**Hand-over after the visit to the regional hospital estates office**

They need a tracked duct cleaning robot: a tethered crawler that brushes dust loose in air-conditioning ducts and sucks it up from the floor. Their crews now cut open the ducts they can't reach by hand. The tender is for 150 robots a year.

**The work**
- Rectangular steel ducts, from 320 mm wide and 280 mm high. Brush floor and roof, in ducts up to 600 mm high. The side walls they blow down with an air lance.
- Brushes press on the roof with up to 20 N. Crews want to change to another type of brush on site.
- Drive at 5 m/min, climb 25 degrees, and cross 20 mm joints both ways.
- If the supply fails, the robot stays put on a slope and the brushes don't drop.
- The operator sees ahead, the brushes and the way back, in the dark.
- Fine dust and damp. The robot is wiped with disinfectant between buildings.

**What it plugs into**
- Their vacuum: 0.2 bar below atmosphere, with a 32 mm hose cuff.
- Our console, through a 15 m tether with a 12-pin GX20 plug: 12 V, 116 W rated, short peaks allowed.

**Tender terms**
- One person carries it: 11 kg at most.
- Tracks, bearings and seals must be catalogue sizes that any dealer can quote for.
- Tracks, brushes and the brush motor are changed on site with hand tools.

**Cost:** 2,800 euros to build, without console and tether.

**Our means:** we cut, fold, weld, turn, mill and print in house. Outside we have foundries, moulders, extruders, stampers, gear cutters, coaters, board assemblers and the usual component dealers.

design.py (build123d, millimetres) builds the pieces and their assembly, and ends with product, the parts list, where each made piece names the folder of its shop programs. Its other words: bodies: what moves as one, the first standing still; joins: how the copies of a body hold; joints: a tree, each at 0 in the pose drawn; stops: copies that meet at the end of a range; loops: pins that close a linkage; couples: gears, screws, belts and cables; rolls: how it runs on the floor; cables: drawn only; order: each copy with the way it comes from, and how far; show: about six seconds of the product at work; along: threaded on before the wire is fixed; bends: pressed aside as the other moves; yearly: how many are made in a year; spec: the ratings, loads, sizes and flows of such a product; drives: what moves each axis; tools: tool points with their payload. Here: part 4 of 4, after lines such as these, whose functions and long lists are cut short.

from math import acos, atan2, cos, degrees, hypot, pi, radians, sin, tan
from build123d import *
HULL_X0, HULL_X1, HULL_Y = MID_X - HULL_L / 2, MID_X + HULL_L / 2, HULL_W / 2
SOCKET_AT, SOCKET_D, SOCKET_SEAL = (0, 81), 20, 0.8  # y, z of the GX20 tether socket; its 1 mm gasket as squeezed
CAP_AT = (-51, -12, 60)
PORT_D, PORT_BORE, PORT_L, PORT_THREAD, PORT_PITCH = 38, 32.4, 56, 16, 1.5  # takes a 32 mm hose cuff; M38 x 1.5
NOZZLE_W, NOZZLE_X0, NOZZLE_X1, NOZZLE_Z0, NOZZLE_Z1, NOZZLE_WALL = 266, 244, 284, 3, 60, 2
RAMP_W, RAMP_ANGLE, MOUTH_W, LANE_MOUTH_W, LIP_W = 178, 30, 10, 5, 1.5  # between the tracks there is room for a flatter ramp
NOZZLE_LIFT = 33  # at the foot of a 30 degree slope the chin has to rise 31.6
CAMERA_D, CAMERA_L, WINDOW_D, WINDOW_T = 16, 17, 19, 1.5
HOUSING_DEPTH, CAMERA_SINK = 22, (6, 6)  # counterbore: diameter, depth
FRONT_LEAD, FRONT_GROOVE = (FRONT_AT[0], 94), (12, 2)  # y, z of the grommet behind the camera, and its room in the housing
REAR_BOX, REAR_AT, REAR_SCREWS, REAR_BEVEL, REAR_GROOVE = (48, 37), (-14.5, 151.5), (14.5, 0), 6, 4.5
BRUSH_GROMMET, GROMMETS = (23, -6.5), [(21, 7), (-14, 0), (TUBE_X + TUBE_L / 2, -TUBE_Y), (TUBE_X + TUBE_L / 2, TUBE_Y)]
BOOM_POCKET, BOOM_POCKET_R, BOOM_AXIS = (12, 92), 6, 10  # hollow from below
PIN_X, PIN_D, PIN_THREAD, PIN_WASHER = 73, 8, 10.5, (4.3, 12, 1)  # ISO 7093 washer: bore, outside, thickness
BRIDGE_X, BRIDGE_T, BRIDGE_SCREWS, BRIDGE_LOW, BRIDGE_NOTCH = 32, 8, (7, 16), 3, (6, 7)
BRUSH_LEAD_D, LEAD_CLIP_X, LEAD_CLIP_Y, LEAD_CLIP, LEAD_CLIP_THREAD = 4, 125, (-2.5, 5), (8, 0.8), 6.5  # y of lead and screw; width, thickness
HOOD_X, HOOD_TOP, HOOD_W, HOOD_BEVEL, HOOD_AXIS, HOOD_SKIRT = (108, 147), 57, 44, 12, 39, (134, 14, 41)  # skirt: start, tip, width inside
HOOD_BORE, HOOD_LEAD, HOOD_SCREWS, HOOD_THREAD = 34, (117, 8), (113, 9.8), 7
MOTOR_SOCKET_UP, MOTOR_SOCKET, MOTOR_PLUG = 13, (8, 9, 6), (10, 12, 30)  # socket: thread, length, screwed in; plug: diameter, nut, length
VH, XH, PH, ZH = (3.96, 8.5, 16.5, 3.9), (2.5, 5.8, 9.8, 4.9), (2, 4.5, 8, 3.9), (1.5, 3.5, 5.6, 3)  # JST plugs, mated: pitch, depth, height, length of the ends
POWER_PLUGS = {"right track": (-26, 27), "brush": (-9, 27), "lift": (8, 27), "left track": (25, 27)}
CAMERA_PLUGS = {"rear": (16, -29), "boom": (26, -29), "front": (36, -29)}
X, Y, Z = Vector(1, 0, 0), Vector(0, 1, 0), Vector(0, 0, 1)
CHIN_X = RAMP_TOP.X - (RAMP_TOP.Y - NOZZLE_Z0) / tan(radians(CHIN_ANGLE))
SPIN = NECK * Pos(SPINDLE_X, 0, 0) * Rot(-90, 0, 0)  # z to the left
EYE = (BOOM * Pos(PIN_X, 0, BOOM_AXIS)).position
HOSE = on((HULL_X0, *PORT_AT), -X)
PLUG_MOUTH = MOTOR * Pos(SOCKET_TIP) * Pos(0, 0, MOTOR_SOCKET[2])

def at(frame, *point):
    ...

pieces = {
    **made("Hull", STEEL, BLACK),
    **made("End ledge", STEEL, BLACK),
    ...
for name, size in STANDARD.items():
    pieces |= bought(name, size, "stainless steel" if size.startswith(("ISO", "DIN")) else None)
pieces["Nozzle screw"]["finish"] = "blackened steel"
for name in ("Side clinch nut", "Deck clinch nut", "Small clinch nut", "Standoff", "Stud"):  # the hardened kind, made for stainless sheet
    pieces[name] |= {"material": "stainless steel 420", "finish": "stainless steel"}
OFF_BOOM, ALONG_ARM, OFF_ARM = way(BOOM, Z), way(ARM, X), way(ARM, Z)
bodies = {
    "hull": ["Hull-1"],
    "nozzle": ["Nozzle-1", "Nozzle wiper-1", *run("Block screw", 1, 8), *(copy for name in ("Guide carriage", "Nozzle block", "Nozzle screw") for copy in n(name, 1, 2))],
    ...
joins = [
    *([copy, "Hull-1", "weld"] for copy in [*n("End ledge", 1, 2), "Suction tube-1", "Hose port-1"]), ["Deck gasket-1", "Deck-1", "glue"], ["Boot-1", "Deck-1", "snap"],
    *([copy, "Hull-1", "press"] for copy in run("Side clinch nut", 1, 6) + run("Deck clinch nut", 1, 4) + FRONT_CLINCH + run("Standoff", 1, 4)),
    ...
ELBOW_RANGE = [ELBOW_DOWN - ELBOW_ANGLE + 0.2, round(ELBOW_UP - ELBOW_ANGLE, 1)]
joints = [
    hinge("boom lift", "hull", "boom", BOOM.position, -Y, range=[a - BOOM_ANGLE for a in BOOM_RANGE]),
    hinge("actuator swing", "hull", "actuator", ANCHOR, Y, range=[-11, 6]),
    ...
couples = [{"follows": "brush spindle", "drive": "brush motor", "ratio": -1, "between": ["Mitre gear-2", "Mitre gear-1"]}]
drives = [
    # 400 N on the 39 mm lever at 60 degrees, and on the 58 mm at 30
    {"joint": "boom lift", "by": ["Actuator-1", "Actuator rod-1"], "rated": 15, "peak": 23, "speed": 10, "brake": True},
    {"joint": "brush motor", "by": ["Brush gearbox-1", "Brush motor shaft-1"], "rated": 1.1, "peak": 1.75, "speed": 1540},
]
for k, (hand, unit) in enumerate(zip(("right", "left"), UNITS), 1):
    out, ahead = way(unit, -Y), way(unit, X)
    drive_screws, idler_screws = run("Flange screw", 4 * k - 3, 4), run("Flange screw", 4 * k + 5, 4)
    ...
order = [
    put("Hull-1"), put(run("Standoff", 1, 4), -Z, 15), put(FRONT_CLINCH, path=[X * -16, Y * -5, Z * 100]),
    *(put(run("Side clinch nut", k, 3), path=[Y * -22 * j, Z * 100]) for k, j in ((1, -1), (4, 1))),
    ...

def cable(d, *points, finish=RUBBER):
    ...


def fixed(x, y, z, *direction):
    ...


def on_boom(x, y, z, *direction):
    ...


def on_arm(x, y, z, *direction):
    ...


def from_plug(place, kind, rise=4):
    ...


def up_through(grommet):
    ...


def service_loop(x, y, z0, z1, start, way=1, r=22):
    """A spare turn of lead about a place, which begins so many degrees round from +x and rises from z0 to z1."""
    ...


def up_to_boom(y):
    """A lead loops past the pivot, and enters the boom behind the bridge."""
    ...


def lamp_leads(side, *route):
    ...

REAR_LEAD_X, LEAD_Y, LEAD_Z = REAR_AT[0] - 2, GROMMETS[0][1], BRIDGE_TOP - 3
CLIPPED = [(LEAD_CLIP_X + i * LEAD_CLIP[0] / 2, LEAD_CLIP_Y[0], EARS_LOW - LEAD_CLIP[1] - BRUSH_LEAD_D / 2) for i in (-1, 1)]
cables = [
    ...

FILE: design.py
    # The brush motor's lead leaves the boom between the ears, and hangs in a slack bow under the elbow
    cable(BRUSH_LEAD_D, *from_plug(POWER_PLUGS["brush"], VH, 12), fixed(128, -22, 82, -1, -0.4, 0.3), *service_loop(66, -46, 84, 89, 90),
          fixed(37, -34, 83, -1, -0.1, -0.25), fixed(BRUSH_GROMMET[0], -20, 80, 0, 1, 0), fixed(*BRUSH_GROMMET, 94, 0, 0, 1),
          *up_through(BRUSH_GROMMET), *up_to_boom(BRUSH_GROMMET[1]),
          on_boom(BRIDGE_X, BRUSH_GROMMET[1], LEAD_Z, 1, 0, 0), on_boom(PIN_X - 10, BRUSH_GROMMET[1], LEAD_Z, 1, 0, 0),
          on_boom(BOOM_POCKET[1] - 4, LEAD_CLIP_Y[0], 19, 1, 0, -0.7), on_boom(HOOD_X[0] - 6, LEAD_CLIP_Y[0], 1, 1, 0, -1.3), *(on_boom(*point, 1, 0, 0) for point in CLIPPED),
          on_arm(20, -2, -24.5, 1, 0, -1.3), on_arm(38, -1, -32, 1, 0, 0.25), ("forearm", at(PLUG_MOUTH, 0, 0, -MOTOR_PLUG[2]), ALONG_ARM)),
    cable(3, *from_plug(CAMERA_PLUGS["boom"], ZH, 34), fixed(177, -50, 85, 0.2, 1, 0), *service_loop(158, 8, 85, 89, 0), fixed(156, 33, 89, -1, 0, 0),
          fixed(38, 32, 86, -1, 0, -0.1), fixed(21, 16, 81, 0, -1, 0), *up_through(GROMMETS[0]), *up_to_boom(LEAD_Y), on_boom(BRIDGE_X, LEAD_Y, LEAD_Z, 1, 0, 0),
          on_boom(PIN_X - 10, LEAD_Y, LEAD_Z, 1, 0, 0), on_boom(BOOM_POCKET[1] - 4, 2.4, 20, 1, 0, -0.4), on_boom(HOOD_X[0] - 3, 2.3, 15, 1, 0, 0),
          on_boom(HOOD_LEAD[0], 0.5, 27.5, 0, 0, 1), on_boom(HOOD_X[1] - WINDOW_T - CAMERA_L, 0, HOOD_AXIS, 1, 0, 0)),
    cable(3, *from_plug(CAMERA_PLUGS["front"], ZH, 34), fixed(188, -48, 90, 0, 1, 0.1), fixed(188, 36, 94, 0, 1, 0),
          fixed(HULL_X1 - 6, *FRONT_LEAD, 1, 0, 0), fixed(HULL_X1 + HOUSING_DEPTH - WINDOW_T - CAMERA_L, *FRONT_LEAD, 1, 0, 0)),
    cable(3, *from_plug(CAMERA_PLUGS["rear"], ZH, 36), fixed(146, -72, 93, -1, 0, 0), *service_loop(14, -48, 93, 97, 270, -1), fixed(-12, -44, 95, 0, 1, -0.1),
          fixed(-14, -16, 90, 0, 1, 0), *up_through(GROMMETS[1]), fixed(REAR_LEAD_X, 0, 131, 0, 0, 1), fixed(REAR_LEAD_X, 0, REAR_AT[1] - 4, 0, 0, 1)),
    *lamp_leads(0, fixed(126, -67, 80, 1, 0, 0.2), *service_loop(146, -44, 82, 88, 270)[:4], fixed(112, -60, 88, -1, -0.5, 0), fixed(92, -64, 89, -1, 0, 0)),
    *lamp_leads(1, fixed(114, -52, 79, 1, 0.8, 0.5), fixed(136, -10, 93, 0.3, 1, 0), *service_loop(150, 42, 93, 98, 270), fixed(175, 44, 97, 0, 1, 0),
                fixed(150, 67, 94, -1, 0, 0), fixed(92, 64, 90, -1, 0, 0)),
    cable(1.5, fixed(HULL_X0 - 2, -SOCKET_D / 2 - 1, SOCKET_AT[1], -1, -0.2, -0.2), ("dust cap", Vector(CAP_AT), -Z), finish="nickel"),  # the dust cap's chain
]

product = {
    "name": "Tracked duct cleaning robot",
    "yearly": 150,
    "pieces": pieces,
    "bodies": bodies,
    "joins": joins,
    "joints": joints,
    "loops": [{"between": ["actuator rod", "boom"], "at": EYE, "axis": Y}],
    "couples": couples,
    "stops": [{"joint": "elbow", "at": ELBOW_RANGE[0], "between": ["Knuckle-1", "Boom-1"]},
              {"joint": "elbow", "at": ELBOW_RANGE[1], "between": ["Knuckle-1", "Boom-1"]},
              {"joint": "nozzle float", "at": 0, "between": ["Nozzle-1", "Stop screw-1"]},
              {"joint": "nozzle float", "at": NOZZLE_LIFT, "between": ["Nozzle-1", "Front camera housing-1"]}],
    "bends": [["Boot-1", "Actuator-1"], ["Boot-1", "Actuator rod-1"]],  # the ram, with the rod inside it, presses the boot aside
    "rolls": {"along": X, "wheels": [["right track", "Drive wheel-1"], ["left track", "Drive wheel-2"]], "driven_by": "right track"},
    "drives": drives,
    "tools": [{"on": "Spindle-1", "at": SPIN.position, "payload_kg": 1}],  # the brushes' usual pressure on the duct, estimated; the full 20 N is among the loads
    "cables": cables,
    "order": order,
    "show": [{"move": {"boom lift": -12, "brush motor": -720, "right track": 180, "left track": 180}, "seconds": 2},
             {"move": {"boom lift": 30, "brush motor": -1800, "right track": 400, "left track": 400}, "seconds": 3},
             {"move": {"boom lift": 0, "brush motor": -2520, "right track": 540, "left track": 540}, "seconds": 2}],
    "spec": {"grams": 8650, "size": [None, 280, None], "volts": 12, "watts": 116,
             "loads": [{"on": "Spindle-1", "newtons": 20, "way": -Z}, {"joint": "right track", "newton_metres": 3}, {"joint": "brush motor", "newton_metres": 1.01}],
             "flows": [{"of": "air", "bar": -0.2, "in": [CHIN_X - LIP_W - MOUTH_W / 2, 0, NOZZLE_Z0 + 4], "out": at(HOSE, 0, 0, PORT_L - 4), "bore": MOUTH_W}]},
}
